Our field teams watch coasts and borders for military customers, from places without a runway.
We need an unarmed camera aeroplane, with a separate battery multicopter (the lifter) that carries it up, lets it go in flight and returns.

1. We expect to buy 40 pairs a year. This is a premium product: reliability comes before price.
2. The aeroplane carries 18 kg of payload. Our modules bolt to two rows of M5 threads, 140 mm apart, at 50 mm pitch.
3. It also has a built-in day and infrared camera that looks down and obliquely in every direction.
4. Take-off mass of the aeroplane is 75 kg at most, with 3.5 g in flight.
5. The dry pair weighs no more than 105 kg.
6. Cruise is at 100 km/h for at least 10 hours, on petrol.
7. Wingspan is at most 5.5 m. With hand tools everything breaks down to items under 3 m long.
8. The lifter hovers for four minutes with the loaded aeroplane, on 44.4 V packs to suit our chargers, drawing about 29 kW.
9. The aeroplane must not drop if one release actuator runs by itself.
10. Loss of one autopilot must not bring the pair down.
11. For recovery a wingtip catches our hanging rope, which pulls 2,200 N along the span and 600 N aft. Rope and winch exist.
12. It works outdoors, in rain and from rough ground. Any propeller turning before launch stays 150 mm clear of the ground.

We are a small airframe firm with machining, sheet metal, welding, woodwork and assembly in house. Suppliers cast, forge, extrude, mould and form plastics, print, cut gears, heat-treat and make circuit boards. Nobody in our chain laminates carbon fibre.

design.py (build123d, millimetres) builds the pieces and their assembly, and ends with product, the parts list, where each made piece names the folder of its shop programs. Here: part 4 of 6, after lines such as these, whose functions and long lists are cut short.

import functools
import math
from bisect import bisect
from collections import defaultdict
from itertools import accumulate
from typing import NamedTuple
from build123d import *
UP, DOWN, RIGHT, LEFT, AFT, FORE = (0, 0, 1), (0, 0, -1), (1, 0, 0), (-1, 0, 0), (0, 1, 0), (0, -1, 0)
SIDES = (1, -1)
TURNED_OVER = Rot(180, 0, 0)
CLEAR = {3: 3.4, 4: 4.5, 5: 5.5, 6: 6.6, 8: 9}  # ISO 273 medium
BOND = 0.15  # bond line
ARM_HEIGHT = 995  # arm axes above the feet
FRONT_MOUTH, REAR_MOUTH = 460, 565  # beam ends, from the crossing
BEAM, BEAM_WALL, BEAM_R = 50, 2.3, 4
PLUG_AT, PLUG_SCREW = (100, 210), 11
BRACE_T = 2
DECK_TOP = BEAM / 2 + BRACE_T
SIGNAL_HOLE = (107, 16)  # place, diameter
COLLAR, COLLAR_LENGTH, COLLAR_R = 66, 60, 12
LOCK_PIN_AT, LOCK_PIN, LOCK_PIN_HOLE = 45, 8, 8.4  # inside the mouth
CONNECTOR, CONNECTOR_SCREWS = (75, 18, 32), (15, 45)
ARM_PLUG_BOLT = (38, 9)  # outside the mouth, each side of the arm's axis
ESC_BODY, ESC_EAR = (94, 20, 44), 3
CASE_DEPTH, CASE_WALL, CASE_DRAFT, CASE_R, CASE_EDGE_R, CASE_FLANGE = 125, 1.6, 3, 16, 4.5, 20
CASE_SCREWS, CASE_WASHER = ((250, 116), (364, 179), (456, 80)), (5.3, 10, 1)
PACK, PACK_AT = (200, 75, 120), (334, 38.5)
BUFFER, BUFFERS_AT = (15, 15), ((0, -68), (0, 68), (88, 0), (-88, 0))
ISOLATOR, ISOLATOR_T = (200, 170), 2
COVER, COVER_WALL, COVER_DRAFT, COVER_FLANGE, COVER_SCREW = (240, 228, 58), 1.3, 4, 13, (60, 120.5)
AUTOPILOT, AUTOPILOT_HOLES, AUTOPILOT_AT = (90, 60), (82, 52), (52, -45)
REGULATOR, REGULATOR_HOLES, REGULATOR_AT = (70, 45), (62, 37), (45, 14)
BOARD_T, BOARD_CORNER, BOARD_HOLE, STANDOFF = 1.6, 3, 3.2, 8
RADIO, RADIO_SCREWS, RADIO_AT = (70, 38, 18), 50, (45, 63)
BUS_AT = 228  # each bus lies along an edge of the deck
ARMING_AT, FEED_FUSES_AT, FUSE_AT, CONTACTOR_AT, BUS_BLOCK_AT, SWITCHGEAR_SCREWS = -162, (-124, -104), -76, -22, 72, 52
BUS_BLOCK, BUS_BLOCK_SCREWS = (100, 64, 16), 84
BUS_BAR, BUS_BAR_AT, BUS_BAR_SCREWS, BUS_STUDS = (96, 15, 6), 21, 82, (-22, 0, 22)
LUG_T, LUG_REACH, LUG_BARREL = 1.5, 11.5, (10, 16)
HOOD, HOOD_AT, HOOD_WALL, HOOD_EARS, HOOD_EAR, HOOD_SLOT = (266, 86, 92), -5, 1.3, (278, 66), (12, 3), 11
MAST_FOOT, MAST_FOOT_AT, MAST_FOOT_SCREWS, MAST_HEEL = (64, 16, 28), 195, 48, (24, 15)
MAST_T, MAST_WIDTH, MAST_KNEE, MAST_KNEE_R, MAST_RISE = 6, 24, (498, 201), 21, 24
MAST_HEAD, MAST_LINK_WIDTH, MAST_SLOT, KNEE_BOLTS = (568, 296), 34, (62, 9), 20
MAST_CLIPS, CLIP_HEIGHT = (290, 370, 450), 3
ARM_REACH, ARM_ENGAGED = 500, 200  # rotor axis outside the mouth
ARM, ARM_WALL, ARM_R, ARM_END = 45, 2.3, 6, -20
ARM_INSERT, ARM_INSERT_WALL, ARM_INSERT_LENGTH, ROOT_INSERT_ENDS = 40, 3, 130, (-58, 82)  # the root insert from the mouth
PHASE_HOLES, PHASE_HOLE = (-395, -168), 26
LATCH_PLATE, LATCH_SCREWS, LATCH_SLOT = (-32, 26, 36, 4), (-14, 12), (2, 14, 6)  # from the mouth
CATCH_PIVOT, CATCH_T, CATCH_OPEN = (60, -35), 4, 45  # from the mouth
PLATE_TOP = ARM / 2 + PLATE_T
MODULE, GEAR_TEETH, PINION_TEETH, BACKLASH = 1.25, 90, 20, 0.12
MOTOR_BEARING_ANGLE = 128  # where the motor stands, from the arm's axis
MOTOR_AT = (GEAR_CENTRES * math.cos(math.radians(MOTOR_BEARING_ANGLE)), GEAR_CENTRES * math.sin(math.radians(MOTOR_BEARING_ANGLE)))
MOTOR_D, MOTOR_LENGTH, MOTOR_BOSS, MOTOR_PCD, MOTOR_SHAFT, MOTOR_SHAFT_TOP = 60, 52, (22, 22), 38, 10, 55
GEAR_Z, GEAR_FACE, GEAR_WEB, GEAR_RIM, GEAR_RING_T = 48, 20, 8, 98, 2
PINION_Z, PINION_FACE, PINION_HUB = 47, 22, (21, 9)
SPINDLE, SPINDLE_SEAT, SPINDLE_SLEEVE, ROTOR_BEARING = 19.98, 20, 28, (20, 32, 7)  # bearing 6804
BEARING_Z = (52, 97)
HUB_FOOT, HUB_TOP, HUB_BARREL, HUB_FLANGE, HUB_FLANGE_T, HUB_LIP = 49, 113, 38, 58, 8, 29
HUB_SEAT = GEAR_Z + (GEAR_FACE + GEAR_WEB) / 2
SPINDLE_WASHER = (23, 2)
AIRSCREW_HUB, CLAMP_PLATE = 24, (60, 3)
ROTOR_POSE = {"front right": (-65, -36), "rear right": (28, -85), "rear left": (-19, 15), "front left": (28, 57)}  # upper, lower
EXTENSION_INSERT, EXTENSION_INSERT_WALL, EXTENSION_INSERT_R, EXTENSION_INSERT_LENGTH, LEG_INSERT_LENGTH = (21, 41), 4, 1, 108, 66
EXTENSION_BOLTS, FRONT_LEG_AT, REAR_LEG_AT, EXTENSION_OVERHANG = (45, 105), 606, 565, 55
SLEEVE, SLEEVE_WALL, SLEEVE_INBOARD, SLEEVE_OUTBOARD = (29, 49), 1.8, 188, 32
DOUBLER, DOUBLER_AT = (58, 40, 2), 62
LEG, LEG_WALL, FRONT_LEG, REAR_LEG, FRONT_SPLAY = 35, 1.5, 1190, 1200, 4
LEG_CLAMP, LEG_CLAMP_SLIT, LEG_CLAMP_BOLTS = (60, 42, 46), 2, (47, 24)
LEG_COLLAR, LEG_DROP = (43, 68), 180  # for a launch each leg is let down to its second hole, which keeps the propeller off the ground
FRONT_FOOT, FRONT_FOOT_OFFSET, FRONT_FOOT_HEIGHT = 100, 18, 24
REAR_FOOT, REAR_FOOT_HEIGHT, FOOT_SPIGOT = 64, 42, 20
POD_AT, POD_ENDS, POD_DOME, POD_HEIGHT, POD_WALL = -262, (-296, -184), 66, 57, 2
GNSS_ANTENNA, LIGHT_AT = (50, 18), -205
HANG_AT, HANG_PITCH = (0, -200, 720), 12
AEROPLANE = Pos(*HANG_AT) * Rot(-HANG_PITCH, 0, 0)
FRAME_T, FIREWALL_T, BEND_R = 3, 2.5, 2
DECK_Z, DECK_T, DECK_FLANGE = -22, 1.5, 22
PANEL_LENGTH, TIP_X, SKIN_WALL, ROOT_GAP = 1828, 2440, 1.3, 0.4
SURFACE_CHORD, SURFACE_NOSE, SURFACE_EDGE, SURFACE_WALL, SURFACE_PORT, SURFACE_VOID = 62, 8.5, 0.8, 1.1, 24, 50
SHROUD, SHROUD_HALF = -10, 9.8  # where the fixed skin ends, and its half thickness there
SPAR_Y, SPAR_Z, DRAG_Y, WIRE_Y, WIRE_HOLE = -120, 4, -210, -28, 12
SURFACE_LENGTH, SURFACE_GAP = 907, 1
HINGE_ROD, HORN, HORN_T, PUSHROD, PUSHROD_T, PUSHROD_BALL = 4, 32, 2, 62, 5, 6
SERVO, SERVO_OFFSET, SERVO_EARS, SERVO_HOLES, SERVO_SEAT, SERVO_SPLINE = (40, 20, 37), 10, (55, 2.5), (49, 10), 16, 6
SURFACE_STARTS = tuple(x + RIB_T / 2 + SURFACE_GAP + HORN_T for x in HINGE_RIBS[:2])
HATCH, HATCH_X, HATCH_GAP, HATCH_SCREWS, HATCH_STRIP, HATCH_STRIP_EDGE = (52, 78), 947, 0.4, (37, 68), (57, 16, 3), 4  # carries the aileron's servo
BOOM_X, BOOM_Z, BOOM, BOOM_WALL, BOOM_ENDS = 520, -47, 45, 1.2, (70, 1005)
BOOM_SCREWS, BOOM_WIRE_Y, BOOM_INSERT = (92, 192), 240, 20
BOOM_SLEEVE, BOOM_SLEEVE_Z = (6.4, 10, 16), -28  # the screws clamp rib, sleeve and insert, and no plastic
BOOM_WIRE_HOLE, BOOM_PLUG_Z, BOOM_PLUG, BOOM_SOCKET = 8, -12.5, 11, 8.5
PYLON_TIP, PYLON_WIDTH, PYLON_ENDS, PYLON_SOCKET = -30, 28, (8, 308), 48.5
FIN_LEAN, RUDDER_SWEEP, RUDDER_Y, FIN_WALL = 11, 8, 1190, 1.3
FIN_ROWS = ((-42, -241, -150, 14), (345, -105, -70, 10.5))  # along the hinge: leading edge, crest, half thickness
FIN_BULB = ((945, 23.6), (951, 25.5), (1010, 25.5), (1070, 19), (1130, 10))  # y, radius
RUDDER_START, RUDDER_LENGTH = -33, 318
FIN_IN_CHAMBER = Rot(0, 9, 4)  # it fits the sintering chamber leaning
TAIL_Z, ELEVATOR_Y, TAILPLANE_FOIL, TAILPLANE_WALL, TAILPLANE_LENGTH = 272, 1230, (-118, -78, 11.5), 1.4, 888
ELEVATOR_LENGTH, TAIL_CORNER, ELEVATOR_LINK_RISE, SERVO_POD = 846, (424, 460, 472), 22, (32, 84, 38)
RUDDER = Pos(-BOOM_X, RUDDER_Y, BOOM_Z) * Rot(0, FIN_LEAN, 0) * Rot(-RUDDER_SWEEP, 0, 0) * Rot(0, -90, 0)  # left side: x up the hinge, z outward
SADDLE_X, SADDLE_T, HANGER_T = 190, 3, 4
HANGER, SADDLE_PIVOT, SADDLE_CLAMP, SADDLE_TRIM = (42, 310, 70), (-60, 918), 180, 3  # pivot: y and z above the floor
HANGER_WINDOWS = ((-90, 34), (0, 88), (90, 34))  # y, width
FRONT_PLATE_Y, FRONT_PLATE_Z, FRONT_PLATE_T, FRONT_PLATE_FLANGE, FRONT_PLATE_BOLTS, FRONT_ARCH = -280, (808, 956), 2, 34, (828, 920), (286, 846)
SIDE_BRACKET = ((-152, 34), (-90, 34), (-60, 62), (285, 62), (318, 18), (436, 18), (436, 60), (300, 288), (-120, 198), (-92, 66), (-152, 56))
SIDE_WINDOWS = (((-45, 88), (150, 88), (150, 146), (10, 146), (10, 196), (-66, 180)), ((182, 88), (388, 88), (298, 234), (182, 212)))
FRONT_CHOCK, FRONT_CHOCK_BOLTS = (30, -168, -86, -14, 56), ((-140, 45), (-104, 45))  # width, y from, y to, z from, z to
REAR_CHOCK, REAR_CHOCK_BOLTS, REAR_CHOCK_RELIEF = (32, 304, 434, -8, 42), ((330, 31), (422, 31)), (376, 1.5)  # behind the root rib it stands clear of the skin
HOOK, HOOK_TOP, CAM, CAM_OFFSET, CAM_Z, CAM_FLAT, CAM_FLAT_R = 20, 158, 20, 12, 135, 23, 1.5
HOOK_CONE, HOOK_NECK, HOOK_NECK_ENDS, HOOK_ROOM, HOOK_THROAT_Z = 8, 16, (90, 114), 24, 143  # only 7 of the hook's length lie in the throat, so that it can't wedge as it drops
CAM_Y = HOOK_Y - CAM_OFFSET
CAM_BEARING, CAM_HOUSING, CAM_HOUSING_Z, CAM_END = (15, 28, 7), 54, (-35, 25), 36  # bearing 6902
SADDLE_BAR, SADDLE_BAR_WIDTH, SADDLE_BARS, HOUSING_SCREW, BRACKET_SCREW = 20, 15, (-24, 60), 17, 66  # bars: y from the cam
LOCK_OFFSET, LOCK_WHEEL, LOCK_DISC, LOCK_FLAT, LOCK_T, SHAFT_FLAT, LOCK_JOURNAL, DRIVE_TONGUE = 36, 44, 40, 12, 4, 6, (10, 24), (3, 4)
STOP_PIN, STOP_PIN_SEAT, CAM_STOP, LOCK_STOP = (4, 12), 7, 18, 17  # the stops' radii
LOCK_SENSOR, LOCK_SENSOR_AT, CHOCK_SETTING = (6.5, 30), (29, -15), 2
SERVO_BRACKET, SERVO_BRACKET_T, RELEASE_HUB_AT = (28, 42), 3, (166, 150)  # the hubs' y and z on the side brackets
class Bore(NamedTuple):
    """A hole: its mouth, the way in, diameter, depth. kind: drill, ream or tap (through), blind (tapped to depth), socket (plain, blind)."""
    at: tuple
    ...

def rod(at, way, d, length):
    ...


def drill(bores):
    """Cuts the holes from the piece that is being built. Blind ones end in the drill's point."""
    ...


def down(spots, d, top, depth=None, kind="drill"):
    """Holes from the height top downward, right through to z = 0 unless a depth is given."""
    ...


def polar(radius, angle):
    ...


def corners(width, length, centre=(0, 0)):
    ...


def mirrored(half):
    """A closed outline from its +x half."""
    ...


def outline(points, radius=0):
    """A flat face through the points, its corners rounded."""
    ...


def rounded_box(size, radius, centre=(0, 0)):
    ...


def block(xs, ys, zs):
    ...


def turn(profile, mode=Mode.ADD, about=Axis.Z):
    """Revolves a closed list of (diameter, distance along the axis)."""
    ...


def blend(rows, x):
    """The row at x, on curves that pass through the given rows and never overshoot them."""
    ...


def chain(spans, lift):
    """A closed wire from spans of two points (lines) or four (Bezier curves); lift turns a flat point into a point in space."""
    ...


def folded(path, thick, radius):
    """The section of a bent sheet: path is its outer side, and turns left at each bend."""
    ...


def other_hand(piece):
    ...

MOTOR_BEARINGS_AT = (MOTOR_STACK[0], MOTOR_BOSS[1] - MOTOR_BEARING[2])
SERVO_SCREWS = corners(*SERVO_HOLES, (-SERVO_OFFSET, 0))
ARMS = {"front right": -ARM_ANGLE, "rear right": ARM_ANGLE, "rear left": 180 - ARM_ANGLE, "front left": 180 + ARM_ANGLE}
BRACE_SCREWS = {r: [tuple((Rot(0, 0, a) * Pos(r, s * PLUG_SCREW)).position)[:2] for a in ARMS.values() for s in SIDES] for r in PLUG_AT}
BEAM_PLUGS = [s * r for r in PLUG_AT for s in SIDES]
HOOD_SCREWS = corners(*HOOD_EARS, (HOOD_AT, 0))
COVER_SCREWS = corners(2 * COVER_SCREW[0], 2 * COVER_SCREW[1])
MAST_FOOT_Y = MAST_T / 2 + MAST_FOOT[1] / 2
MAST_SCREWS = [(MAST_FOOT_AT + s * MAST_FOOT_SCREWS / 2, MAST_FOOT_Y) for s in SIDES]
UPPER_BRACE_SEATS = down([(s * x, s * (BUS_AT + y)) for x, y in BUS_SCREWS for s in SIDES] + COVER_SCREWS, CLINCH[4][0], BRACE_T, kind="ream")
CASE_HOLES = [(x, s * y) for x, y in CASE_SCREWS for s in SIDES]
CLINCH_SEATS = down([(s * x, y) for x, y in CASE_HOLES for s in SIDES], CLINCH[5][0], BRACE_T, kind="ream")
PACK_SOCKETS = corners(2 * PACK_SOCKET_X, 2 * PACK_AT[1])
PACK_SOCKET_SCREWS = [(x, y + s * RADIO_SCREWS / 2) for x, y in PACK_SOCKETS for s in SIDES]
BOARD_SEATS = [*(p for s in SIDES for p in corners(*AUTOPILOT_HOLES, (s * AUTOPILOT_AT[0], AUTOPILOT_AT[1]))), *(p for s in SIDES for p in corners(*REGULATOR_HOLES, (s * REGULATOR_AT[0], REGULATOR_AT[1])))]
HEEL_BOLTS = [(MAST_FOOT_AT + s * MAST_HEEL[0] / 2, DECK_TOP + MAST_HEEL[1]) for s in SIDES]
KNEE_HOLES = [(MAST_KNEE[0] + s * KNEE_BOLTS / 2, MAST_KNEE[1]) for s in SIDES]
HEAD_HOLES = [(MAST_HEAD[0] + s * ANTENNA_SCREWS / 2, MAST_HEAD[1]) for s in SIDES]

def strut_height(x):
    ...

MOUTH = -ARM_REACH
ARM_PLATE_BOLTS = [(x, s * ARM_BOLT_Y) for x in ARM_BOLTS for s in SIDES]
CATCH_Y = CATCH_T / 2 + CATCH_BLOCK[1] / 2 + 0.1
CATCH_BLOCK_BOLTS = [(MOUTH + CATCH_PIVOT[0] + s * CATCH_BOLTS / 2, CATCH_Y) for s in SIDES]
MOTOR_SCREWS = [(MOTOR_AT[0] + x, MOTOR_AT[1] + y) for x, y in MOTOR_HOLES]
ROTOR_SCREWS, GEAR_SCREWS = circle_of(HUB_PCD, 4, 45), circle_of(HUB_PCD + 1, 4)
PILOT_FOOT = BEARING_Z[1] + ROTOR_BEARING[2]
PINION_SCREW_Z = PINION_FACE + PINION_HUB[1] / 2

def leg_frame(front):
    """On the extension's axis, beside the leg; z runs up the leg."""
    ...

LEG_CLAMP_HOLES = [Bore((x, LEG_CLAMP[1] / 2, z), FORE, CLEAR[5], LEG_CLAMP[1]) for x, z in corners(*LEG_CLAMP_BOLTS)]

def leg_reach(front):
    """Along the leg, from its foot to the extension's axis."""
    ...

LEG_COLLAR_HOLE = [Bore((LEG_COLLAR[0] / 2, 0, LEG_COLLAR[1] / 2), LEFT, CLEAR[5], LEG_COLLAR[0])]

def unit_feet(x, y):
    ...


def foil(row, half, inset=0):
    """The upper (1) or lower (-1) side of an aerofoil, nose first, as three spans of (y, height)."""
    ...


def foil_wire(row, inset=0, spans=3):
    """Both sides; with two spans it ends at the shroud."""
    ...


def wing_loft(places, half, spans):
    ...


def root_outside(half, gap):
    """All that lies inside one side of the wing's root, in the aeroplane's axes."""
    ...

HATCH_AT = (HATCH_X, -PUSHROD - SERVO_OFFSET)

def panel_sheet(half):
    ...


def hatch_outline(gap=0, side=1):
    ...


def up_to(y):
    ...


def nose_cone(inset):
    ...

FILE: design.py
@functools.cache
def make_right_pylon():
    (front, back), half = PYLON_ENDS, PYLON_WIDTH / 2
    side = [((0, front), (0.9 * half, front), (half, front + 25), (half, front + 65)), ((half, front + 65), (half, back - 110)), ((half, back - 110), (half, back - 60), (0.6 * half, back - 25), (1, back))]
    plan = chain([*side, ((1, back), (-1, back)), *([(-x, y) for x, y in reversed(span)] for span in reversed(side))], lambda p: (BOOM_X + p[0], p[1], BOOM_Z + 8))
    with BuildPart() as pylon:  # in the aeroplane's axes
        extrude(Face(plan), -BOOM_Z - 8.5, dir=UP)
        add(nose_cone(0))
        add([nose_cone(2.4), rod((BOOM_X, BOOM_ENDS[0], BOOM_Z), AFT, BOOM + 0.3, back)], mode=Mode.SUBTRACT)
        add(root_outside(-1, 2 * BOND), mode=Mode.SUBTRACT)
        drill(down([(BOOM_X, y) for y in BOOM_SCREWS], BOOM_SLEEVE[1] + 2 * BOND, 0, -BOOM_Z) + down([(BOOM_X, BOOM_WIRE_Y)], BOOM_WIRE_HOLE, 0, -BOOM_Z))
    return pylon.part


def make_left_pylon():
    return other_hand(make_right_pylon())


TAILPLANE_ROW = (0, *TAILPLANE_FOIL, TAILPLANE_FOIL[2], SURFACE_CHORD)
RUDDER_ROD = RUDDER_LENGTH + 24
SERVO_EAR_X = SERVO_SEAT - HORN_T
TAPPING = 2.4


def tailplane_section(inset, spans=2):
    return Plane.YZ.to_local_coords(Face(foil_wire(TAILPLANE_ROW, inset, spans)))


def tailplane_cells(gap):
    with BuildSketch() as cells:
        add(tailplane_section(TAILPLANE_WALL + gap))
        up_to(SHROUD - TAILPLANE_WALL - 3 * gap)
        with Locations((TAILPLANE_FOIL[1] + 10, 0)):
            Rectangle(TAILPLANE_WALL + 6 * gap, 40, mode=Mode.SUBTRACT)
    return cells.sketch


@functools.cache
def tailplane_profile():
    return tailplane_section(0) - tailplane_cells(0)


ELEVATOR_SERVO = polar(PUSHROD, 180 + ELEVATOR_LINK_RISE)
TAILPLANE_HOLES = [Bore((SERVO_EAR_X + SERVO[2] - 8, ELEVATOR_SERVO[0] + 8, -TAILPLANE_FOIL[2]), UP, 8, 4)]


def make_tailplane():
    with BuildPart() as piece:
        extrude(Plane.YZ * tailplane_profile(), TAILPLANE_LENGTH / 2, both=True)
        drill(TAILPLANE_HOLES)
    return piece.part


def servo_pocket(at, depth):
    """Room for a servo's case behind its ears, and pilot holes for their screws; x runs into it."""
    x, y, z = at
    case = block((x - 1, x + depth), (y - SERVO_OFFSET - SERVO[0] / 2 - 0.3, y - SERVO_OFFSET + SERVO[0] / 2 + 0.3), (z - SERVO[1] / 2 - 0.3, z + SERVO[1] / 2 + 0.3))
    return [case, *(rod((x - 1, y + a, z + b), RIGHT, TAPPING, 10) for a, b in SERVO_SCREWS)]


def make_servo_pod():
    (wide, long, deep), (y, z) = SERVO_POD, ELEVATOR_SERVO
    middle, lead = y - SERVO_OFFSET, Vector(TAILPLANE_HOLES[0].at) - (HORN_T / 2, 0, 0)
    with BuildPart() as pod:  # in the elevator's axes
        extrude(Plane.YZ.offset(SERVO_EAR_X) * outline([(middle - long / 2, -6), (middle - long / 2 + 10, -deep), (middle + long / 2 - 10, -deep), (middle + long / 2, -6)], 4), wide, dir=RIGHT)
        extrude(Plane.YZ * tailplane_section(-BOND), 2 * wide, dir=RIGHT, mode=Mode.SUBTRACT)
        add(servo_pocket((SERVO_EAR_X, y, z), wide - 2), mode=Mode.SUBTRACT)
        add(rod(lead - (0, 0, 1), UP, TAILPLANE_HOLES[0].d - 0.5, 5))  # keeps the lead off the tailplane's edge
        add(rod(lead - (0, 0, 4), UP, 5, 10), mode=Mode.SUBTRACT)
    return pod.part


HATCH_STRIP_SCREWS = [(s * HATCH_SCREWS[0] / 2, 0) for s in SIDES]
HATCH_STRIP_TAPS = down(HATCH_STRIP_SCREWS, 3, HATCH_STRIP[2], kind="tap")
HATCH_LIP = SKIN_WALL - 0.1  # under a screw's head


def make_hatch_strip():
    with BuildPart() as strip:  # origin between its screws; +y lies on the skin
        with BuildSketch():
            add(rounded_box(HATCH_STRIP[:2], 2, (0, HATCH_STRIP[1] / 2 - HATCH_STRIP_EDGE)))
        extrude(amount=HATCH_STRIP[2])
        drill(HATCH_STRIP_TAPS)
    return strip.part


@functools.cache
def hatch_strip_place(way):
    """Where a strip lies inside the lower skin, behind (1) or before (-1) the servo."""
    inside = lambda x, y: max((at for at, _ in panel_sheet(-1).find_intersection_points(Axis((x, y, 0), DOWN))), key=lambda at: at.Z) + (0, 0, 0.02)
    edge = HATCH_AT[1] + way * (HATCH_SCREWS[1] / 2 - HATCH_STRIP_EDGE)
    near, far, beside = inside(HATCH_X, edge), inside(HATCH_X, edge + way * HATCH_STRIP[1]), inside(HATCH_X + way * HATCH_STRIP[0] / 2, edge)
    return Location(Plane(near + (far - near).normalized() * HATCH_STRIP_EDGE, x_dir=beside - near, z_dir=(beside - near).cross(far - near)))


@functools.cache
def make_right_servo_hatch():
    ears, half = SURFACE_STARTS[1] + SERVO_EAR_X, HATCH_SCREWS[1] / 2 - HATCH_STRIP_EDGE - HATCH_GAP
    between, floor = (HATCH_AT[1] - half, HATCH_AT[1] + half), -SERVO[1] / 2 - 0.3
    with BuildPart() as hatch:  # in the wing's axes, flush with its skin
        add(wing_loft((0, PANEL_LENGTH), -1, lambda row: [*foil(row, -1)[:2], ((SHROUD, SHROUD_HALF), (SHROUD, 0))]))
        add(wing_loft((0, PANEL_LENGTH), -1, lambda row: [*foil(row, -1, SKIN_WALL)[:2], ((SHROUD, SHROUD_HALF - SKIN_WALL), (SHROUD, 0))]) - block((0, PANEL_LENGTH), between, (floor, -HORN)), mode=Mode.SUBTRACT)
        extrude(hatch_outline(HATCH_GAP), HORN, dir=DOWN, mode=Mode.INTERSECT)
        add(block((ears, ears + 11), between, (floor, SERVO[1] / 2 - 0.5)))
        add(servo_pocket((ears, -PUSHROD, 0), SERVO[2]), mode=Mode.SUBTRACT)
        add([hatch_strip_place(way) * rod((x, y, z), DOWN, d, 4) for way in SIDES for x, y in HATCH_STRIP_SCREWS for d, z in ((CLEAR[3], 1), (6.2, -HATCH_LIP))], mode=Mode.SUBTRACT)
    return hatch.part


def make_left_servo_hatch():
    return other_hand(make_right_servo_hatch())


def fin_row(x):
    _, nose, crest, half = blend(FIN_ROWS, x)
    return x, nose, crest, half, half, SURFACE_CHORD


@functools.cache
def make_left_fin():
    (foot, *_), (head, *_) = FIN_ROWS
    into = RUDDER.inverse()
    on_boom = into * Pos(-BOOM_X, 0, BOOM_Z)
    on_tail = into * Pos(0, ELEVATOR_Y, TAIL_Z)
    ears, top = RUDDER_START + SERVO_EAR_X, RUDDER_START + RUDDER_LENGTH + SURFACE_GAP
    middle, seam = -PUSHROD - SERVO_OFFSET, TAILPLANE_LENGTH / 2 + BOND
    inner, outer, crown = TAIL_CORNER
    corner = lambda x, inset: Pos(-x, 0, 0) * foil_wire(TAILPLANE_ROW, inset)
    with BuildPart() as fin:  # in the rudder's axes
        add(Solid.make_loft([foil_wire(fin_row(x)) for x in (foot, head)], ruled=True))
        split(bisect_by=Plane(on_tail), keep=Keep.BOTTOM)
        add(on_tail * Solid.make_loft([corner(inner, -0.3), corner(crown, -0.3)], ruled=True))
        add(on_boom * Solid.revolve(outline([(0, FIN_BULB[0][0]), *((r, y) for y, r in FIN_BULB), (0, FIN_BULB[-1][0])]), 360, Axis.Y).rotate(Axis.Y, -79))
        extrude(Plane.YZ.offset(foot) * rounded_box((72, 26), 7, (middle, 0)), ears + SERVO[2] - 6 - foot, dir=RIGHT)  # servo bay
        add(Solid.make_loft([foil_wire(fin_row(x), FIN_WALL, 2) for x in (ears + SERVO[2] + 4, top + 8)], ruled=True) & block((foot, head), (-300, SHROUD - 2), (-20, 20)), mode=Mode.SUBTRACT)  # hollow
        add(block((RUDDER_START - HORN_T - SURFACE_GAP, top), (SHROUD, 90), (-20, 20)), mode=Mode.SUBTRACT)
        add(block((foot - 1, RUDDER_START), (8, 90), (-20, 20)), mode=Mode.SUBTRACT)
        add(servo_pocket((ears, -PUSHROD, 0), SERVO[2] + 6), mode=Mode.SUBTRACT)
        add([block((foot - 20, ears), (middle - 29, middle + 29), (-10.4, 10.4)), block((foot - 20, RUDDER_START + 1), (-PUSHROD - 14, -PUSHROD + 14), (-20, 0))], mode=Mode.SUBTRACT)
        add(rod((foot - 1, 0, 0), RIGHT, HINGE_ROD + 0.2, RUDDER_ROD + 1.2), mode=Mode.SUBTRACT)
        add([on_boom * rod((0, FIN_BULB[0][0] - 1, 0), AFT, BOOM + 0.4, BOOM_ENDS[1] - FIN_BULB[0][0] + 1), on_boom * rod((0, BOOM_ENDS[1] - 1, 0), AFT, 30, 56), on_boom * rod((0, BOOM_ENDS[1], 6), AFT, 10, 105)], mode=Mode.SUBTRACT)
        add([on_tail * block((1 - inner, -seam), (2 * TAILPLANE_FOIL[0], SHROUD + 0.25), (-13, 13)), on_tail * rod((1 - inner, 0, 0), LEFT, HINGE_ROD + 0.2, 60)], mode=Mode.SUBTRACT)
        add([on_tail * Solid.extrude(Plane.YZ.offset(-inner) * cell, (inner - seam - 1, 0, 0)) for cell in tailplane_cells(BOND).faces()])  # spigots
        add([on_tail * rod((1 - inner, -45, 0), LEFT, 7, outer - inner + 3), rod((top - 4, -50, 0), RIGHT, 7, 38), rod((-20, -150, 0), RIGHT, 9, 50)], mode=Mode.SUBTRACT)  # way for the elevator's lead
    with BuildPart() as leaning:
        add(FIN_IN_CHAMBER * fin.part)
    return leaning.part


def make_right_fin():
    return other_hand(make_left_fin())

# ---------------------------------------------------------------- saddle
BRACE_UNDERSIDE = ARM_HEIGHT - DECK_TOP
HANGER_SCREWS = [(x, y) for x, y in BRACE_SCREWS[PLUG_AT[1]] if x > 0]
SADDLE_BOLTS = ((SADDLE_PIVOT[0], 8), (SADDLE_PIVOT[0] + SADDLE_CLAMP, 6))  # y, thread


def on_aeroplane(y, z):
    """A place in the lifter's side view, in the aeroplane's axes."""
    return tuple((AEROPLANE.inverse() * Pos(0, y, z)).position)[1:]


HANGER_HOLES = down(HANGER_SCREWS, CLEAR[6], BRACE_UNDERSIDE, HANGER_T)


def make_saddle_hanger():
    wide, long, deep = HANGER
    path = [(SADDLE_X, BRACE_UNDERSIDE - deep), (SADDLE_X, BRACE_UNDERSIDE), (SADDLE_X - wide, BRACE_UNDERSIDE)]
    with BuildPart() as hanger:  # drilled for either side
        extrude(Plane.XZ * folded(path, HANGER_T, HANGER_T), long / 2, both=True)
        for y, width in HANGER_WINDOWS:
            extrude(Plane.YZ.offset(SADDLE_X) * rounded_box((width, 38), 12, (y, BRACE_UNDERSIDE - deep / 2 - 4)), HANGER_T, dir=LEFT, mode=Mode.SUBTRACT)
        drill(HANGER_HOLES + [Bore((SADDLE_X, s * y, SADDLE_PIVOT[1]), LEFT, d + 0.2, HANGER_T) for y, d in SADDLE_BOLTS for s in SIDES])
    return hanger.part


BAR_Z = CAM_Z + CAM_HOUSING_Z[1] + SADDLE_BAR / 2
RELEASE_HUB_FEET = [(RELEASE_HUB_AT[0], RELEASE_HUB_AT[1] + s * RADIO_SCREWS / 2) for s in SIDES]
FRONT_PLATE_BOLT_Y = FRONT_PLATE_Y + FRONT_PLATE_FLANGE / 2 + 1


def make_side_bracket():
    pivot = on_aeroplane(*SADDLE_PIVOT)
    with BuildPart() as bracket:  # x is the aeroplane's y, y its z
        with BuildSketch():
            add(outline(SIDE_BRACKET, 6))
            add([outline(points, 10) for points in SIDE_WINDOWS], mode=Mode.SUBTRACT)
            with BuildLine(mode=Mode.PRIVATE) as slot:
                CenterArc(pivot, SADDLE_CLAMP, HANG_PITCH - SADDLE_TRIM + 0.08, 2 * SADDLE_TRIM - 0.16)
            SlotArc(slot.edge(), CLEAR[6], mode=Mode.SUBTRACT)
            with Locations(*FRONT_CHOCK_BOLTS, *REAR_CHOCK_BOLTS):  # the chocks are set down on the wing with the hook in the cam
                SlotOverall(CLEAR[5] + 2 * CHOCK_SETTING, CLEAR[5], rotation=90, mode=Mode.SUBTRACT)
        extrude(amount=SADDLE_T)
        drill(down([pivot], 8.2, SADDLE_T) + down([(CAM_Y + y, BAR_Z) for y in SADDLE_BARS], CLEAR[6], SADDLE_T))
        drill(down([on_aeroplane(FRONT_PLATE_BOLT_Y, z) for z in FRONT_PLATE_BOLTS], CLEAR[5], SADDLE_T) + down(RELEASE_HUB_FEET, CLEAR[4], SADDLE_T))
    return bracket.part


def make_front_plate():
    (low, high), (wide, crown) = FRONT_PLATE_Z, FRONT_ARCH
    path = mirrored([(SADDLE_X, FRONT_PLATE_Y + FRONT_PLATE_FLANGE), (SADDLE_X, FRONT_PLATE_Y)])[::-1]
    with BuildPart() as plate:
        extrude(Pos(0, 0, low) * folded(path, FRONT_PLATE_T, BEND_R), high - low, dir=UP)
        with BuildSketch(Plane.XZ.offset(-FRONT_PLATE_Y)):
            with Locations((0, crown - 50)):
                RectangleRounded(wide, 100, 32)
        extrude(amount=-FRONT_PLATE_T, mode=Mode.SUBTRACT)
        drill([Bore((s * SADDLE_X, FRONT_PLATE_BOLT_Y, z), (-s, 0, 0), CLEAR[5], FRONT_PLATE_T) for z in FRONT_PLATE_BOLTS for s in SIDES])
    return plate.part


def chock(x, size, bolts, gap):
    wide, y0, y1, z0, z1 = size
    with BuildPart() as piece:  # in the aeroplane's axes; it bears on the wing
        extrude(Plane.YZ.offset(x) * outline([(y0, z0), (y1, z0), (y1, z1), (y0, z1)], 6), wide, dir=RIGHT)
        add(root_outside(1, gap), mode=Mode.SUBTRACT)
        drill([Bore((x, y, z), RIGHT, CLEAR[5], wide) for y, z in bolts])
    return piece.part


@functools.cache
def make_right_front_chock():
    return chock(SADDLE_X - FRONT_CHOCK[0], FRONT_CHOCK, FRONT_CHOCK_BOLTS, BOND)


@functools.cache
def make_right_rear_chock():
    start, gap = REAR_CHOCK_RELIEF
    with BuildPart() as piece:
        add(chock(SADDLE_X + SADDLE_T, REAR_CHOCK, REAR_CHOCK_BOLTS, 2 * BOND))
        add(root_outside(1, gap) & block((0, BOOM_X), (start, REAR_CHOCK[2]), (-60, 60)), mode=Mode.SUBTRACT)
    return piece.part


def make_left_front_chock():
    return other_hand(make_right_front_chock())


def make_left_rear_chock():
    return other_hand(make_right_rear_chock())


SADDLE_BAR_HOLES = [*(Bore((s * SADDLE_X, 0, 0), (-s, 0, 0), 6, 16, "blind") for s in SIDES), *down([(s * HOUSING_SCREW, 0) for s in SIDES], CLEAR[6], SADDLE_BAR / 2, SADDLE_BAR),
                    *down([(s * BRACKET_SCREW, 0) for s in SIDES], CLEAR[4], SADDLE_BAR / 2, SADDLE_BAR)]


def make_saddle_bar():
    with BuildPart() as bar:
        Box(2 * SADDLE_X, SADDLE_BAR_WIDTH, SADDLE_BAR)
        drill(SADDLE_BAR_HOLES)
    return bar.part


# ---------------------------------------------------------------- release: origin on the cam's axis
HOUSING_Y = (SADDLE_BARS[0] - SADDLE_BAR / 2, SADDLE_BARS[1] + SADDLE_BAR / 2)
CAM_SHOULDER = CAM_HOUSING / 2 - CAM_BEARING[2]
HOOK_BORE, HOOK_LEAD_IN = HOOK + 0.5, 4
CAM_SEATS = [Bore((s * CAM_HOUSING / 2, 0, 0), (-s, 0, 0), CAM_BEARING[1] - 0.02, CAM_BEARING[2]) for s in SIDES]  # N7
HOUSING_HOLES = [Bore((-CAM_HOUSING / 2, 0, 0), RIGHT, CAM + 3, CAM_HOUSING), Bore((-CAM_HOUSING / 2, LOCK_OFFSET, 0), RIGHT, LOCK_JOURNAL[0], CAM_HOUSING, "ream"),
                 Bore((0, CAM_OFFSET, CAM_HOUSING_Z[0]), UP, HOOK_BORE, CAM_HOUSING_Z[1] - CAM_HOUSING_Z[0]), *(Bore((s * HOUSING_SCREW, y, CAM_HOUSING_Z[1]), DOWN, 6, 14, "blind") for y in SADDLE_BARS for s in SIDES)]
HOOK_RELIEF = Bore((0, CAM_OFFSET, CAM_HOUSING_Z[0]), UP, HOOK_ROOM, HOOK_THROAT_Z - CAM_Z - CAM_HOUSING_Z[0])
STOP_PINS_AT = (-CAM_STOP, LOCK_OFFSET + LOCK_STOP)
STOP_SEATS = [Bore((-CAM_HOUSING / 2, y, 0), RIGHT, STOP_PIN[0] + 0.1, STOP_PIN_SEAT, "socket") for y in STOP_PINS_AT]
SENSOR_SEAT = [Bore((-CAM_HOUSING / 2, *LOCK_SENSOR_AT), RIGHT, LOCK_SENSOR[0] + 0.1, CAM_HOUSING)]


def housing_plan():
    (front, back), (low, high) = HOUSING_Y, CAM_HOUSING_Z
    return outline([(front, high), (front, -4), (-14, low), (CAM_OFFSET + 22, low), (back, -2), (back, high)], 3)


def make_cam_housing():
    with BuildPart() as housing:
        extrude(Plane.YZ * housing_plan(), CAM_HOUSING / 2, both=True)
        add([rod(*seat[:4]) for seat in (*CAM_SEATS, HOOK_RELIEF)], mode=Mode.SUBTRACT)
        drill(HOUSING_HOLES + STOP_SEATS + SENSOR_SEAT)
        add(Solid.make_cone(HOOK_ROOM / 2 + HOOK_LEAD_IN, HOOK_ROOM / 2, HOOK_LEAD_IN, Plane((0, CAM_OFFSET, CAM_HOUSING_Z[0]))), mode=Mode.SUBTRACT)
    return housing.part


JOURNAL, CAM_HEEL, WHEEL_X = CAM_BEARING[0], CAM_OFFSET - HOOK / 2 - 0.5, CAM_HOUSING / 2 + 1
CAM_SEAT = JOURNAL + 0.01  # k5
CAM_HALF = ((CAM, CAM_SHOULDER - 1), (CAM - 2, CAM_SHOULDER), (CAM_SEAT, CAM_SHOULDER), (CAM_SEAT, CAM_END - 0.6), (JOURNAL - 1.2, CAM_END))
LOCK_SHAFT_OUTSIDE = ((JOURNAL - 1.2, -CAM_END), (JOURNAL, 0.6 - CAM_END), (JOURNAL, -CAM_HOUSING / 2 - 0.1), (LOCK_JOURNAL[0] - 0.05, -CAM_HOUSING / 2 - 0.1),
                      (LOCK_JOURNAL[0] - 0.05, LOCK_JOURNAL[1] - CAM_HOUSING / 2 - 0.6), (LOCK_JOURNAL[0] - 1.25, LOCK_JOURNAL[1] - CAM_HOUSING / 2))


def wheel_flat():
    return block((-JOURNAL, JOURNAL), (-SHAFT_FLAT, -JOURNAL), (-WHEEL_X, -CAM_END))


def drive_slot(end):
    return block((-DRIVE_TONGUE[0] / 2, DRIVE_TONGUE[0] / 2), (-JOURNAL, JOURNAL), (end * CAM_END, end * (CAM_END - DRIVE_TONGUE[1])))


def make_release_cam():
    with BuildPart() as cam:  # along z, y up; half of its middle is cut away, and lets the hook pass; hard chrome and grease keep it turning under load
        turn((*CAM_HALF, (0, CAM_END), (0, -CAM_END), *((d, -z) for d, z in reversed(CAM_HALF))))
        extrude(Plane.YZ * rounded_box((CAM, CAM_FLAT), CAM_FLAT_R, (-CAM_HEEL - CAM / 2, 0)), CAM, both=True, mode=Mode.SUBTRACT)
        add([wheel_flat(), drive_slot(1)], mode=Mode.SUBTRACT)
    return cam.part


def make_lock_shaft():
    with BuildPart() as shaft:
        turn(((0, -CAM_END), *LOCK_SHAFT_OUTSIDE, (0, LOCK_SHAFT_OUTSIDE[-1][1])))
        add([wheel_flat(), drive_slot(-1)], mode=Mode.SUBTRACT)
    return shaft.part


def flatted_bore():
    with BuildSketch() as bore:
        Circle(JOURNAL / 2 + BOND)
        with Locations((0, -SHAFT_FLAT - BOND - JOURNAL / 2)):
            Rectangle(JOURNAL, JOURNAL, mode=Mode.SUBTRACT)
    return bore.sketch


def stop_notch(radius, side):
    """A quarter turn of room for a stop pin, between +y and this side of x."""
    edge = STOP_PIN[0] / 2 + 0.03
    with BuildSketch() as notch:
        add(outline([(-side * edge, -edge), (side * LOCK_WHEEL, -edge), (side * LOCK_WHEEL, LOCK_WHEEL), (-side * edge, LOCK_WHEEL)]))
        Circle(radius - edge - 0.5, mode=Mode.SUBTRACT)
    return notch.sketch


def make_lock_wheel():
    with BuildPart() as wheel:
        with BuildSketch():
            Circle(LOCK_WHEEL / 2)
            with Locations((LOCK_OFFSET, 0)):
                Circle(LOCK_DISC / 2 + 0.5, mode=Mode.SUBTRACT)
            add([flatted_bore(), stop_notch(CAM_STOP, -1)], mode=Mode.SUBTRACT)
        extrude(amount=LOCK_T)
    return wheel.part


def make_lock_disc():
    with BuildPart() as disc:
        with BuildSketch():
            Circle(LOCK_DISC / 2)
            with Locations((0, -LOCK_FLAT - LOCK_DISC / 2)):
                Rectangle(LOCK_DISC, LOCK_DISC, mode=Mode.SUBTRACT)
            add([flatted_bore(), stop_notch(LOCK_STOP, 1)], mode=Mode.SUBTRACT)
        extrude(amount=LOCK_T)
    return disc.part


RELEASE_EARS = CAM_END + 0.1 + SERVO_EAR_X
SERVO_BRACKET_TAPS = [Bore((RELEASE_EARS, -y, z), RIGHT, 3, SERVO_BRACKET_T, "tap") for y, z in SERVO_SCREWS]


def make_servo_bracket():
    (wide, deep), top = SERVO_BRACKET, CAM_HOUSING_Z[1]
    with BuildPart() as bracket:
        extrude(Plane.XZ.offset(-HOUSING_Y[1]) * folded([(RELEASE_EARS + wide, top), (RELEASE_EARS, top), (RELEASE_EARS, top - deep)], SERVO_BRACKET_T, SERVO_BRACKET_T), HOUSING_Y[1] - HOUSING_Y[0], dir=FORE)
        with BuildSketch(Plane.YZ.offset(RELEASE_EARS)):
            with Locations((SERVO_OFFSET, 0)):
                RectangleRounded(SERVO[0] + 0.5, SERVO[1] + 0.5, 1)
        extrude(amount=SERVO_BRACKET_T, mode=Mode.SUBTRACT)
        drill(down([(BRACKET_SCREW, y) for y in SADDLE_BARS], CLEAR[4], top, SERVO_BRACKET_T) + SERVO_BRACKET_TAPS)
    return bracket.part


LAUNCH_HOOK_OUTSIDE = ((HOOK - 2, DECK_Z), (HOOK, DECK_Z + 1), (HOOK, HOOK_TOP - HOOK_CONE), (HOOK - HOOK_CONE, HOOK_TOP))
LAUNCH_HOOK_HOLES = [Bore((0, -HOOK / 2, SPAR_Z), AFT, 6.1, HOOK)]


def make_launch_hook():
    with BuildPart() as hook:  # the cam lies in its hollow
        turn(((0, DECK_Z), *LAUNCH_HOOK_OUTSIDE, (0, HOOK_TOP)))
        neck = rounded_box((HOOK, HOOK_NECK_ENDS[1] - HOOK_NECK_ENDS[0]), (HOOK - HOOK_NECK) / 2, ((HOOK_NECK + HOOK) / 2, sum(HOOK_NECK_ENDS) / 2))
        revolve(Plane.XZ * neck, Axis.Z, mode=Mode.SUBTRACT)
        add(rod((-HOOK, -CAM_OFFSET, CAM_Z), RIGHT, CAM + 0.16, 2 * HOOK), mode=Mode.SUBTRACT)
        drill(LAUNCH_HOOK_HOLES)
    return hook.part

# ---------------------------------------------------------------- putting it together
PLACES, BODIES = defaultdict(list), defaultdict(list, aeroplane=[])
JOINS, JOINTS, STOPS, LOOPS, COUPLES, DRIVES, CABLES = [], [], [], [], [], [], []
ALONG_X, ALONG_Y, UPRIGHT = Location(Plane.YZ), Rot(-90, 0, 0), Rot(90, 0, 0)  # z along x; z along y; a flat piece stood on edge


def toward(at, way):
    return Location(Plane(Vector(at), z_dir=Vector(way)))


class Bench:
    """Places copies in a frame, on the right or mirrored to the left, and keeps the order in which they go on."""

    def __init__(self, frame, body, side=1, steps=None):
        self.frame, self.body, self.side, self.steps = frame, body, side, [] if steps is None else steps

    def within(self, frame=Location(), body=None, side=None):
        """The same work, seen in another frame."""
        return Bench(self.frame * frame, body or self.body, side or self.side, self.steps)

    def aside(self, frame=Location(), body=None, side=None):
        """A bench for a group that is built first."""
        return Bench(self.frame * frame, body or self.body, side or self.side)

    def point(self, at):
        x, y, z = (self.frame * Pos(*at)).position
        return [round(v, 4) for v in (self.side * x, y, z)]

    def way(self, way):
        x, y, z = (Location((0, 0, 0), self.frame.orientation) * Pos(Vector(way).normalized())).position
        return [round(v, 7) for v in (self.side * x, y, z)]

    def path(self, *moves):
        return [[length * v for v in self.way(way)] for length, way in moves]

    def lay(self, piece, place=Location(), body=None, even="x", thick=0):
        """even: the piece's axis along which it is symmetric; flat pieces give their thickness."""
        where = self.frame * place
        if self.side < 0:
            plane, flip = Plane(where * Pos(0, 0, thick)), lambda v: Vector(-v.X, v.Y, v.Z)
            where = Location(Plane(flip(plane.origin), x_dir=flip(plane.x_dir) * (-1 if even == "x" and not thick else 1), z_dir=flip(plane.z_dir) * (-1 if even == "z" or thick else 1)))
        PLACES[piece].append(where)
        copy = f"{piece}-{len(PLACES[piece])}"
        BODIES[body or self.body].append(copy)
        return copy

    def put(self, copies, way=None, travel=0, **more):
        self.steps.append({"put": list(copies), **({"from": self.way(way), "travel": travel} if way else {}), **more})

    def fit(self, piece, place=Location(), way=None, travel=0, glue=(), press=(), **how):
        copy = self.lay(piece, place, **how)
        self.put([copy], way, travel)
        JOINS.extend([copy, other, "glue"] for other in glue)
        JOINS.extend([copy, other, "press"] for other in press)
        return copy

    def fit_all(self, piece, places, way, travel, glue=(), press=(), **how):
        copies = [self.lay(piece, place, **how) for place in places]
        self.put(copies, way, travel)
        JOINS.extend([copy, other, kind] for copy in copies for kind, others in (("glue", glue), ("press", press)) for other in others)
        return copies

    def screws(self, piece, spots, way, grip=0, body=None, travel=0):
        """Screws whose heads bear at the spots; with a grip, each has a lock nut behind the work."""
        way = Vector(way)
        thread, length = piece.split()[-1].split("x")
        copies = self.fit_all(piece, [toward(spot, -way) for spot in spots], -way, travel or float(length) + 2, body=body)
        if grip:
            self.fit_all(f"Lock nut {thread}", [toward(Vector(spot) + way * grip, way) for spot in spots], way, float(length) - grip + 2, body=body)
        return copies

    def mount(self, name, group, way=None, travel=0, **more):
        self.steps.append({"group": name, "steps": group.steps})
        self.put([f"@{name}"], way, travel, **more)

    def hinge(self, name, on, at, axis, **more):
        JOINTS.append({"name": name, "type": "hinge", "on": on, "moves": name, "at": self.point(at), "axis": self.way(axis), **more})


def flat(spots, z):
    return [(x, y, z) for x, y in spots]


def mouths(bores):
    return [bore.at for bore in bores]


def hand(side):
    return "Right" if side > 0 else "Left"


def bearing(bench, kind, place, way, travel, inner_body, outer_body):
    rings = [bench.lay(f"{kind} {ring}", place, body) for ring, body in (("inner ring", inner_body), ("outer ring", outer_body))]
    bench.put(rings, way, travel)
    return rings


def circuit_boards(bench, plate, posts, boards):
    bench.fit_all("Board standoff", [Pos(x, y, 0) for x, y in posts], DOWN, STANDOFF + 2, press=[plate])
    for piece, place in boards:
        bench.fit(piece, place * Pos(0, 0, STANDOFF), UP, 30)
    bench.screws("Button screw M3x8", flat(posts, STANDOFF + BOARD_T), DOWN)


# ---------------------------------------------------------------- lifter
def mouth_of(name):
    return Rot(0, 0, ARMS[name]) * Pos(FRONT_MOUTH if name.startswith("front") else REAR_MOUTH, 0, 0)


def build_beams(hub):
    latch_plates, beams = {}, []
    for names, turned in ((("front right", "rear left"), Location()), (("front left", "rear right"), TURNED_OVER)):
        bench = hub.aside(Rot(0, 0, ARMS[names[0]]))
        beam = bench.fit("Hub beam", turned, glue=beams)
        beams.append(beam)
        for x in BEAM_PLUGS:
            bench.fit("Beam plug", Pos(x, 0, 0), (x, 0, 0), REAR_MOUTH, glue=[beam])
        for x in (sum(PLUG_AT) / 2, -sum(PLUG_AT) / 2):
            for s in SIDES:
                bench.fit("Speed controller", Pos(x, s * BEAM / 2, 0) * Rot(-90 * s, 0, 0), (0, s, 0), 30)
        bench.screws("Cap screw M4x65", [(x, -BEAM / 2 - ESC_EAR, 0) for x in BEAM_PLUGS], AFT, BEAM + 2 * ESC_EAR)
        for name in names:
            mouth = Bench(hub.frame * mouth_of(name), hub.body, steps=bench.steps)
            mouth.fit("Socket collar", way=RIGHT, travel=COLLAR_LENGTH + 5, glue=[beam])
            for roll in (0, 180):
                flank = mouth.within(Rot(roll, 0, 0))
                flank.fit("Hub connector", way=AFT, travel=25)
                flank.screws("Cap screw M4x25", [(-x, COLLAR / 2 + CONNECTOR[1], 0) for x in CONNECTOR_SCREWS], FORE)
            under = -COLLAR / 2 - LATCH_PLATE[3]
            latch_plates[name] = mouth.fit("Latch plate", Pos(0, 0, under), DOWN, 20)
            mouth.screws("Button screw M4x10", [(LATCH_SCREWS[0], s * LATCH_SCREWS[1], under) for s in SIDES], UP)
        hub.mount(f"{names[0]} beam", bench, UP, 2 * BEAM)
    return beams, latch_plates

def build_upper_deck(hub, beams):
    deck = hub.aside(Pos(0, 0, DECK_TOP))
    brace = deck.fit("Upper brace", Pos(0, 0, -BRACE_T), glue=beams)
    deck.fit_all("Clinch nut M4", [Pos(x, y, -BRACE_T) * TURNED_OVER for x, y, _ in mouths(UPPER_BRACE_SEATS)], DOWN, 10, press=[brace])
    deck.fit_all("Cable bush", [Pos(s * SIGNAL_HOLE[0], 0, -BRACE_T) * TURNED_OVER for s in SIDES], DOWN, 10, press=[brace])
    deck.fit_all("Rubber mount", [Pos(x, y, 0) for x, y in BUFFERS_AT], UP, 20)
    deck.screws("Button screw M4x6", flat(BUFFERS_AT, -BRACE_T), UP)
    for angle in (0, 180):
        bus = deck.within(Rot(0, 0, angle) * Pos(0, BUS_AT, 0))
        for piece, x in (("Arming plug", ARMING_AT), ("Main fuse", FUSE_AT), ("Contactor", CONTACTOR_AT), *(("Feed fuse", x) for x in FEED_FUSES_AT)):
            bus.fit(piece, Pos(x, 0, 0), UP, 60)
            bus.screws("Cap screw M4x8", [(x, s * SWITCHGEAR_SCREWS / 2, 4) for s in SIDES], DOWN)
        bus.fit("Bus block", Pos(BUS_BLOCK_AT, 0, 0), UP, 60)
        bus.screws("Cap screw M4x20", [(BUS_BLOCK_AT + s * BUS_BLOCK_SCREWS / 2, 0, BUS_BLOCK[2]) for s in SIDES], DOWN)
        bus.fit_all("Bus bar", [Pos(BUS_BLOCK_AT, s * BUS_BAR_AT, BUS_BLOCK[2]) for s in SIDES], UP, 50)
        bar_top, studs = BUS_BLOCK[2] + BUS_BAR[2], [(BUS_BLOCK_AT + x, s * BUS_BAR_AT) for x in BUS_STUDS for s in SIDES]
        bus.screws("Cap screw M4x16", flat(corners(BUS_BAR_SCREWS, 2 * BUS_BAR_AT, (BUS_BLOCK_AT, 0)), bar_top), DOWN)
        for layer in (0, 1):
            bus.fit_all("Cable lug", [Pos(x, y, bar_top + layer * LUG_T) * Rot(0, 0, 180 * layer) for x, y in studs], UP, 30)
        bus.screws("Cap screw M6x10", flat(studs, bar_top + 2 * LUG_T), DOWN)
        bus.fit("Bus hood", way=UP, travel=HOOD[2])
        bus.screws("Button screw M4x8", flat(HOOD_SCREWS, HOOD_EAR[1]), DOWN)
    hub.mount("upper deck", deck, UP, 60)
    hub.screws("Cap screw M6x12", flat(sum(BRACE_SCREWS.values(), []), DECK_TOP), DOWN)

    stack = hub.aside(Pos(0, 0, DECK_TOP + BUFFER[1]))
    plate = stack.fit("Isolator plate")
    circuit_boards(stack, plate, BOARD_SEATS, [(piece, Pos(s * x, y, 0)) for piece, (x, y) in (("Autopilot board", AUTOPILOT_AT), ("Regulator board", REGULATOR_AT)) for s in SIDES])
    for piece, s in (("Telemetry radio", 1), ("Control receiver", -1)):
        stack.fit(piece, Pos(s * RADIO_AT[0], RADIO_AT[1], ISOLATOR_T), UP, 30)
        stack.screws("Button screw M4x8", flat(unit_feet(s * RADIO_AT[0], RADIO_AT[1]), 0), UP)
    hub.mount("avionics stack", stack, UP, 80)
    hub.within(Pos(0, 0, DECK_TOP + BUFFER[1])).screws("Button screw M4x6", flat(BUFFERS_AT, ISOLATOR_T), DOWN)
    hub.fit("Avionics cover", Pos(0, 0, DECK_TOP), UP, 80)
    hub.screws("Button screw M4x6", flat(COVER_SCREWS, DECK_TOP + COVER_WALL), DOWN)

    for side in SIDES:
        flank, mast = hub.within(side=side), hub.aside(side=side)
        flank.fit("Mast foot", Pos(MAST_FOOT_AT, MAST_FOOT_Y, DECK_TOP), UP, 40)
        flank.screws("Cap screw M5x40", flat(MAST_SCREWS, DECK_TOP + MAST_FOOT[2]), DOWN)
        strut = mast.fit("Mast strut", Pos(0, MAST_T / 2, 0) * UPRIGHT, thick=MAST_T)
        mast.fit_all("Cable clip", [Pos(x, MAST_T / 2, strut_height(x)) * Rot(0, -MAST_RISE, 0) * ALONG_Y for x in MAST_CLIPS], AFT, 10, glue=[strut])
        head = mast.aside()
        head.fit("Mast link", Pos(0, -MAST_T / 2, 0) * UPRIGHT, thick=MAST_T)
        head.fit("Telemetry antenna", Pos(MAST_HEAD[0], -1.5 * MAST_T, MAST_HEAD[1]) * UPRIGHT, FORE, 30)
        head.screws("Cap screw M4x12", [(x, -MAST_T / 2, z) for x, z in HEAD_HOLES], FORE)
        mast.mount(f"{hand(side)} mast head", head, FORE, 40)
        mast.screws("Cap screw M5x20", [(x, -1.5 * MAST_T, z) for x, z in KNEE_HOLES], AFT, 2 * MAST_T)
        hub.mount(f"{hand(side)} mast", mast, UP, 80)
        flank.screws("Cap screw M5x20", [(x, -MAST_T / 2, z) for x, z in HEEL_BOLTS], AFT)


def build_lift_drive(bench, name, pose, turning):
    """One motor, its gears and its rotor; z of the bench points away from the arm."""
    rotor_body, motor_body = f"{name} rotor", f"{name} motor"
    phase = MOTOR_BEARING_ANGLE + 180 + 180 / PINION_TEETH - (pose - MOTOR_BEARING_ANGLE) * GEAR_TEETH / PINION_TEETH
    shaft = bench.within(Pos(*MOTOR_AT, ARM / 2) * Rot(0, 0, phase), motor_body)
    face = Pos(*MOTOR_AT, ARM / 2)
    motor = [bench.lay("Lift motor base", face), shaft.lay("Lift motor bell"), bench.lay("Lift motor stator", face), shaft.lay("Lift motor fan"), *(bench.lay("Lift motor bearing", face * Pos(0, 0, z)) for z in MOTOR_BEARINGS_AT)]
    bench.put(motor, DOWN, 130)
    bench.screws("Cap screw M4x12", flat(MOTOR_SCREWS, PLATE_TOP), DOWN)
    pinion = shaft.fit("Motor pinion", Pos(0, 0, PINION_Z - ARM / 2), UP, 70)
    shaft.screws("Set screw M4x6", [(MOTOR_SHAFT / 2 + 5, 0, PINION_Z - ARM / 2 + PINION_SCREW_Z)], LEFT)
    yield

    hub = bench.aside(Rot(0, 0, pose), rotor_body)
    barrel = hub.fit("Rotor hub")
    gear = hub.fit("Rotor gear", way=DOWN, travel=30)
    hub.fit("Gear ring", Pos(0, 0, HUB_SEAT - GEAR_WEB - GEAR_RING_T), DOWN, 20)
    hub.screws("Cap screw M4x16", flat(GEAR_SCREWS, HUB_SEAT - GEAR_WEB - GEAR_RING_T), UP)
    for z in BEARING_Z:
        inner, outer = bearing(hub, "Rotor bearing", Pos(0, 0, z), UP, HUB_TOP - z + 5, bench.body, rotor_body)
        JOINS.append([outer, barrel, "press"])
        if z == BEARING_Z[0]:
            hub.fit("Outer spacer", Pos(0, 0, z + ROTOR_BEARING[2]), UP, 60)
            hub.fit("Inner spacer", Pos(0, 0, z + ROTOR_BEARING[2]), UP, 60, body=bench.body)
    bench.fit("Bearing spacer", Pos(0, 0, PLATE_TOP), UP, 80)
    bench.mount(f"{name} hub", hub, UP, 70)
    bench.fit("Spindle washer", Pos(0, 0, PILOT_FOOT), UP, 20)
    bench.screws("Button screw M6x12", [(0, 0, PILOT_FOOT + SPINDLE_WASHER[1])], DOWN)
    head = bench.within(Rot(0, 0, pose), rotor_body)
    head.fit("Rotor pilot", way=UP, travel=20)
    upright = Location() if bench.way(UP)[2] > 0 else TURNED_OVER
    head.fit("Rotor ccw" if turning > 0 else "Rotor cw", Pos(0, 0, HUB_TOP + AIRSCREW_HUB / 2) * upright, UP, 30)
    head.fit("Rotor clamp plate", Pos(0, 0, HUB_TOP + AIRSCREW_HUB), UP, 20)
    head.screws("Cap screw M5x35", flat(ROTOR_SCREWS, HUB_TOP + AIRSCREW_HUB + CLAMP_PLATE[1]), DOWN)

    spin = (0, 0, turning * bench.way(UP)[2])
    bench.hinge(rotor_body, bench.body, (0, 0, sum(BEARING_Z) / 2), spin)
    bench.hinge(motor_body, bench.body, (*MOTOR_AT, ARM / 2), spin)
    COUPLES.append({"follows": motor_body, "drive": rotor_body, "ratio": -GEAR_TEETH / PINION_TEETH, "between": [pinion, gear]})
    DRIVES.append({"joint": rotor_body, "by": motor[:2], "rated": 10, "peak": 16, "speed": 23400})
    yield


def build_leg(arm, name, side):
    front = name.startswith("front")
    kind, station = "Front" if front else "Rear", leg_frame(front)
    boom = arm.aside()
    beam = boom.fit(f"{kind} extension")
    boom.fit("Extension insert", way=LEFT, travel=EXTENSION_INSERT_LENGTH + 10, glue=[beam])
    boom.fit(f"{kind} leg insert", way=RIGHT, travel=EXTENSION_OVERHANG + LEG_INSERT_LENGTH, glue=[beam])
    sleeve = boom.fit(f"{kind} sleeve", way=RIGHT, travel=260, glue=[beam])
    boom.fit("Sleeve doubler", Pos(station.position.X - DOUBLER_AT, side * SLEEVE[0] / 2, 0) * Rot(-90 * side, 0, 0), (0, side, 0), 20, glue=[sleeve])
    boom.fit("End cap", Pos(station.position.X + EXTENSION_OVERHANG, 0, 0), RIGHT, 20, press=[beam])

    axis = station * Pos(0, side * (SLEEVE[0] + LEG_CLAMP[1]) / 2, 0)
    drop = leg_reach(front)
    leg = boom.aside(axis)
    strut = leg.fit(f"{kind} leg", Pos(0, 0, -drop))
    collar = leg.within(Pos(0, 0, -LEG_CLAMP[2] / 2 - LEG_COLLAR[1]))
    collar.fit("Leg collar", way=UP, travel=380)
    collar.screws("Cap screw M5x50", mouths(LEG_COLLAR_HOLE), LEFT, LEG_COLLAR[0])
    JOINS.append([leg.fit("Leg clamp", way=UP, travel=300), strut, "clamp"])
    leg.fit("Leg cap", Pos(0, 0, (FRONT_LEG if front else REAR_LEG) - drop), UP, 20, press=[strut])
    sole = Rot(0, FRONT_SPLAY, 0) * Pos(FRONT_FOOT_OFFSET, 0, -FRONT_FOOT_HEIGHT) if front else Pos(0, 0, -REAR_FOOT_HEIGHT)
    leg.fit(f"{kind} foot", Pos(0, 0, -drop) * sole, DOWN, 30, glue=[strut])
    clamp = boom.within(axis * Rot(0, 0, 90 - 90 * side))
    clamp.mount(f"{name} leg", leg, AFT, 60)
    clamp.screws("Cap screw M5x80", mouths(LEG_CLAMP_HOLES), FORE, LEG_CLAMP[1] + SLEEVE[0])
    arm.mount(f"{name} extension", boom, RIGHT, 130)
    arm.screws("Cap screw M5x65", [(x, 0, PLATE_TOP) for x in EXTENSION_BOLTS], DOWN, 2 * PLATE_TOP)


def build_arm(hub, name, latch_plate):
    arm = hub.aside(mouth_of(name) * Pos(ARM_REACH, 0, 0))
    tube_copy = arm.fit("Rotor arm")
    bedded = Pos(0, 0, BOND - (ARM - 2 * ARM_WALL - ARM_INSERT) / 2)  # the inserts lie on the arm's floor while the epoxy sets
    arm.fit("Arm insert", bedded, way=RIGHT, travel=ARM_INSERT_LENGTH + 10, glue=[tube_copy])
    arm.fit("Arm root insert", bedded, way=LEFT, travel=ARM_ENGAGED + ROOT_INSERT_ENDS[1] + 10, glue=[tube_copy])
    arm.fit("Catch block", Pos(MOUTH + CATCH_PIVOT[0], CATCH_Y, -ARM / 2), DOWN, 30)
    arm.screws("Cap screw M4x55", flat(CATCH_BLOCK_BOLTS, ARM / 2), DOWN)
    for roll in (0, 180):
        flank = arm.within(Rot(roll, 0, 0))
        flank.fit_all("Lead bush", [Pos(x, ARM / 2, 0) * ALONG_Y for x in PHASE_HOLES], AFT, 10, press=[tube_copy])
        flank.fit("Arm connector", Pos(MOUTH, 0, 0), AFT, 40)
    arm.screws("Cap screw M4x60", [(MOUTH + ARM_PLUG_BOLT[0], -ARM / 2 - 3, s * ARM_PLUG_BOLT[1]) for s in SIDES], AFT, ARM + 6)
    arm.fit("Position light", Pos(LIGHT_AT, 0, -ARM / 2) * TURNED_OVER, DOWN, 20, glue=[tube_copy])
    if name.startswith("front"):
        arm.fit("Satellite antenna", Pos(POD_AT, 0, ARM / 2), UP, 30, glue=[tube_copy])
        arm.fit("Antenna pod", way=UP, travel=70, glue=[tube_copy])
    levels = [arm.within(), arm.within(TURNED_OVER)]
    levels[1].fit("Motor plate", Pos(0, 0, ARM / 2), UP, 30)
    arm.fit("Rotor spindle", way=UP, travel=140)
    arm.fit("Spindle sleeve", Pos(0, 0, -ARM / 2), UP, 130)
    levels[0].fit("Motor plate", Pos(0, 0, ARM / 2), UP, 100)
    arm.screws("Cap screw M5x65", flat(ARM_PLATE_BOLTS, PLATE_TOP), DOWN, 2 * PLATE_TOP)
    build_leg(arm, name, -1 if name.endswith("right") else 1)
    turning = 1 if name in ("front right", "rear left") else -1
    drives = [build_lift_drive(bench, f"{name} {level}", s * (pose - ARMS[name]), s * turning) for bench, level, pose, s in zip(levels, ("upper", "lower"), ROTOR_POSE[name], SIDES)]
    for drive in drives * 2:  # both motors go on before the gears cover them
        next(drive)
    socket = hub.within(mouth_of(name))
    socket.mount(f"{name} arm", arm, RIGHT, ARM_ENGAGED + 20)
    socket.fit("Locking screw", Pos(-LOCK_PIN_AT, 0, COLLAR / 2), UP, COLLAR + 10)

    pivot, body = socket.within(Pos(CATCH_PIVOT[0], 0, CATCH_PIVOT[1])), f"{name} catch"
    catch = pivot.lay("Draw catch", Pos(0, CATCH_T / 2, 0) * UPRIGHT, body)
    pivot.put([catch], FORE, 50, turn={"at": pivot.point((0, 0, 0)), "axis": pivot.way(FORE), "angle": CATCH_OPEN - 10})
    washer = pivot.fit("Wave washer", Pos(0, -CATCH_T / 2, 0) * UPRIGHT, FORE, 20)
    pivot.fit("Shoulder screw", Pos(0, -CATCH_T / 2 - 0.7, 0) * UPRIGHT, FORE, 20)
    pivot.hinge(body, hub.body, (0, 0, 0), FORE, range=[0, CATCH_OPEN], holds_by=[washer, catch])
    STOPS.extend([{"joint": body, "at": 0, "between": [catch, latch_plate]}, {"joint": body, "at": CATCH_OPEN, "between": [catch, tube_copy]}])


def build_lower_deck(hub, beams):
    deck = hub.aside(Pos(0, 0, -DECK_TOP))
    brace = deck.fit("Lower brace", glue=beams)  # bonded as well as screwed, the braces are the beams' flanges across the lap
    deck.fit_all("Clinch nut M5", [Pos(*at) for at in mouths(CLINCH_SEATS)], UP, 10, press=[brace])
    deck.fit_all("Pack socket", [Pos(x, y, BRACE_T) * Rot(0, 0, math.copysign(90, x)) for x, y in PACK_SOCKETS], UP, 30)
    deck.screws("Button screw M4x8", flat(PACK_SOCKET_SCREWS, 0), UP)
    pillars = [(s * MAST_FOOT_AT, MAST_FOOT_Y) for s in SIDES]
    deck.fit_all("Mast pillar", [Pos(x, y, BRACE_T) for x, y in pillars], UP, 30)
    deck.screws("Button screw M5x12", flat(pillars, 0), UP)
    hub.mount("lower deck", deck, DOWN, 60)
    hub.screws("Cap screw M6x12", flat(BRACE_SCREWS[PLUG_AT[0]], -DECK_TOP), UP)
    hub.fit_all("Saddle hanger", [Pos(0, 0, -ARM_HEIGHT) * Rot(0, 0, angle) for angle in (0, 180)], DOWN, 40)
    hub.screws("Cap screw M6x16", flat(BRACE_SCREWS[PLUG_AT[1]], -DECK_TOP - HANGER_T), UP)


def build_batteries(hub):
    for angle, name in ((0, "right"), (180, "left")):
        case = hub.aside(Rot(0, 0, angle) * Pos(0, 0, -DECK_TOP))
        tub = case.fit("Battery case")
        for s in SIDES:
            case.fit("Battery pack", Pos(PACK_AT[0], s * PACK_AT[1], CASE_WALL - CASE_DEPTH), UP, CASE_DEPTH + 10, glue=[tub])
        under = hub.within(Rot(0, 0, angle) * Pos(0, 0, -DECK_TOP))
        under.mount(f"{name} battery case", case, DOWN, 25)
        under.fit_all("Case washer", [toward(at, DOWN) for at in flat(CASE_HOLES, -CASE_WALL)], DOWN, 10)
        under.screws("Cap screw M5x10", flat(CASE_HOLES, -CASE_WALL - CASE_WASHER[2]), UP)
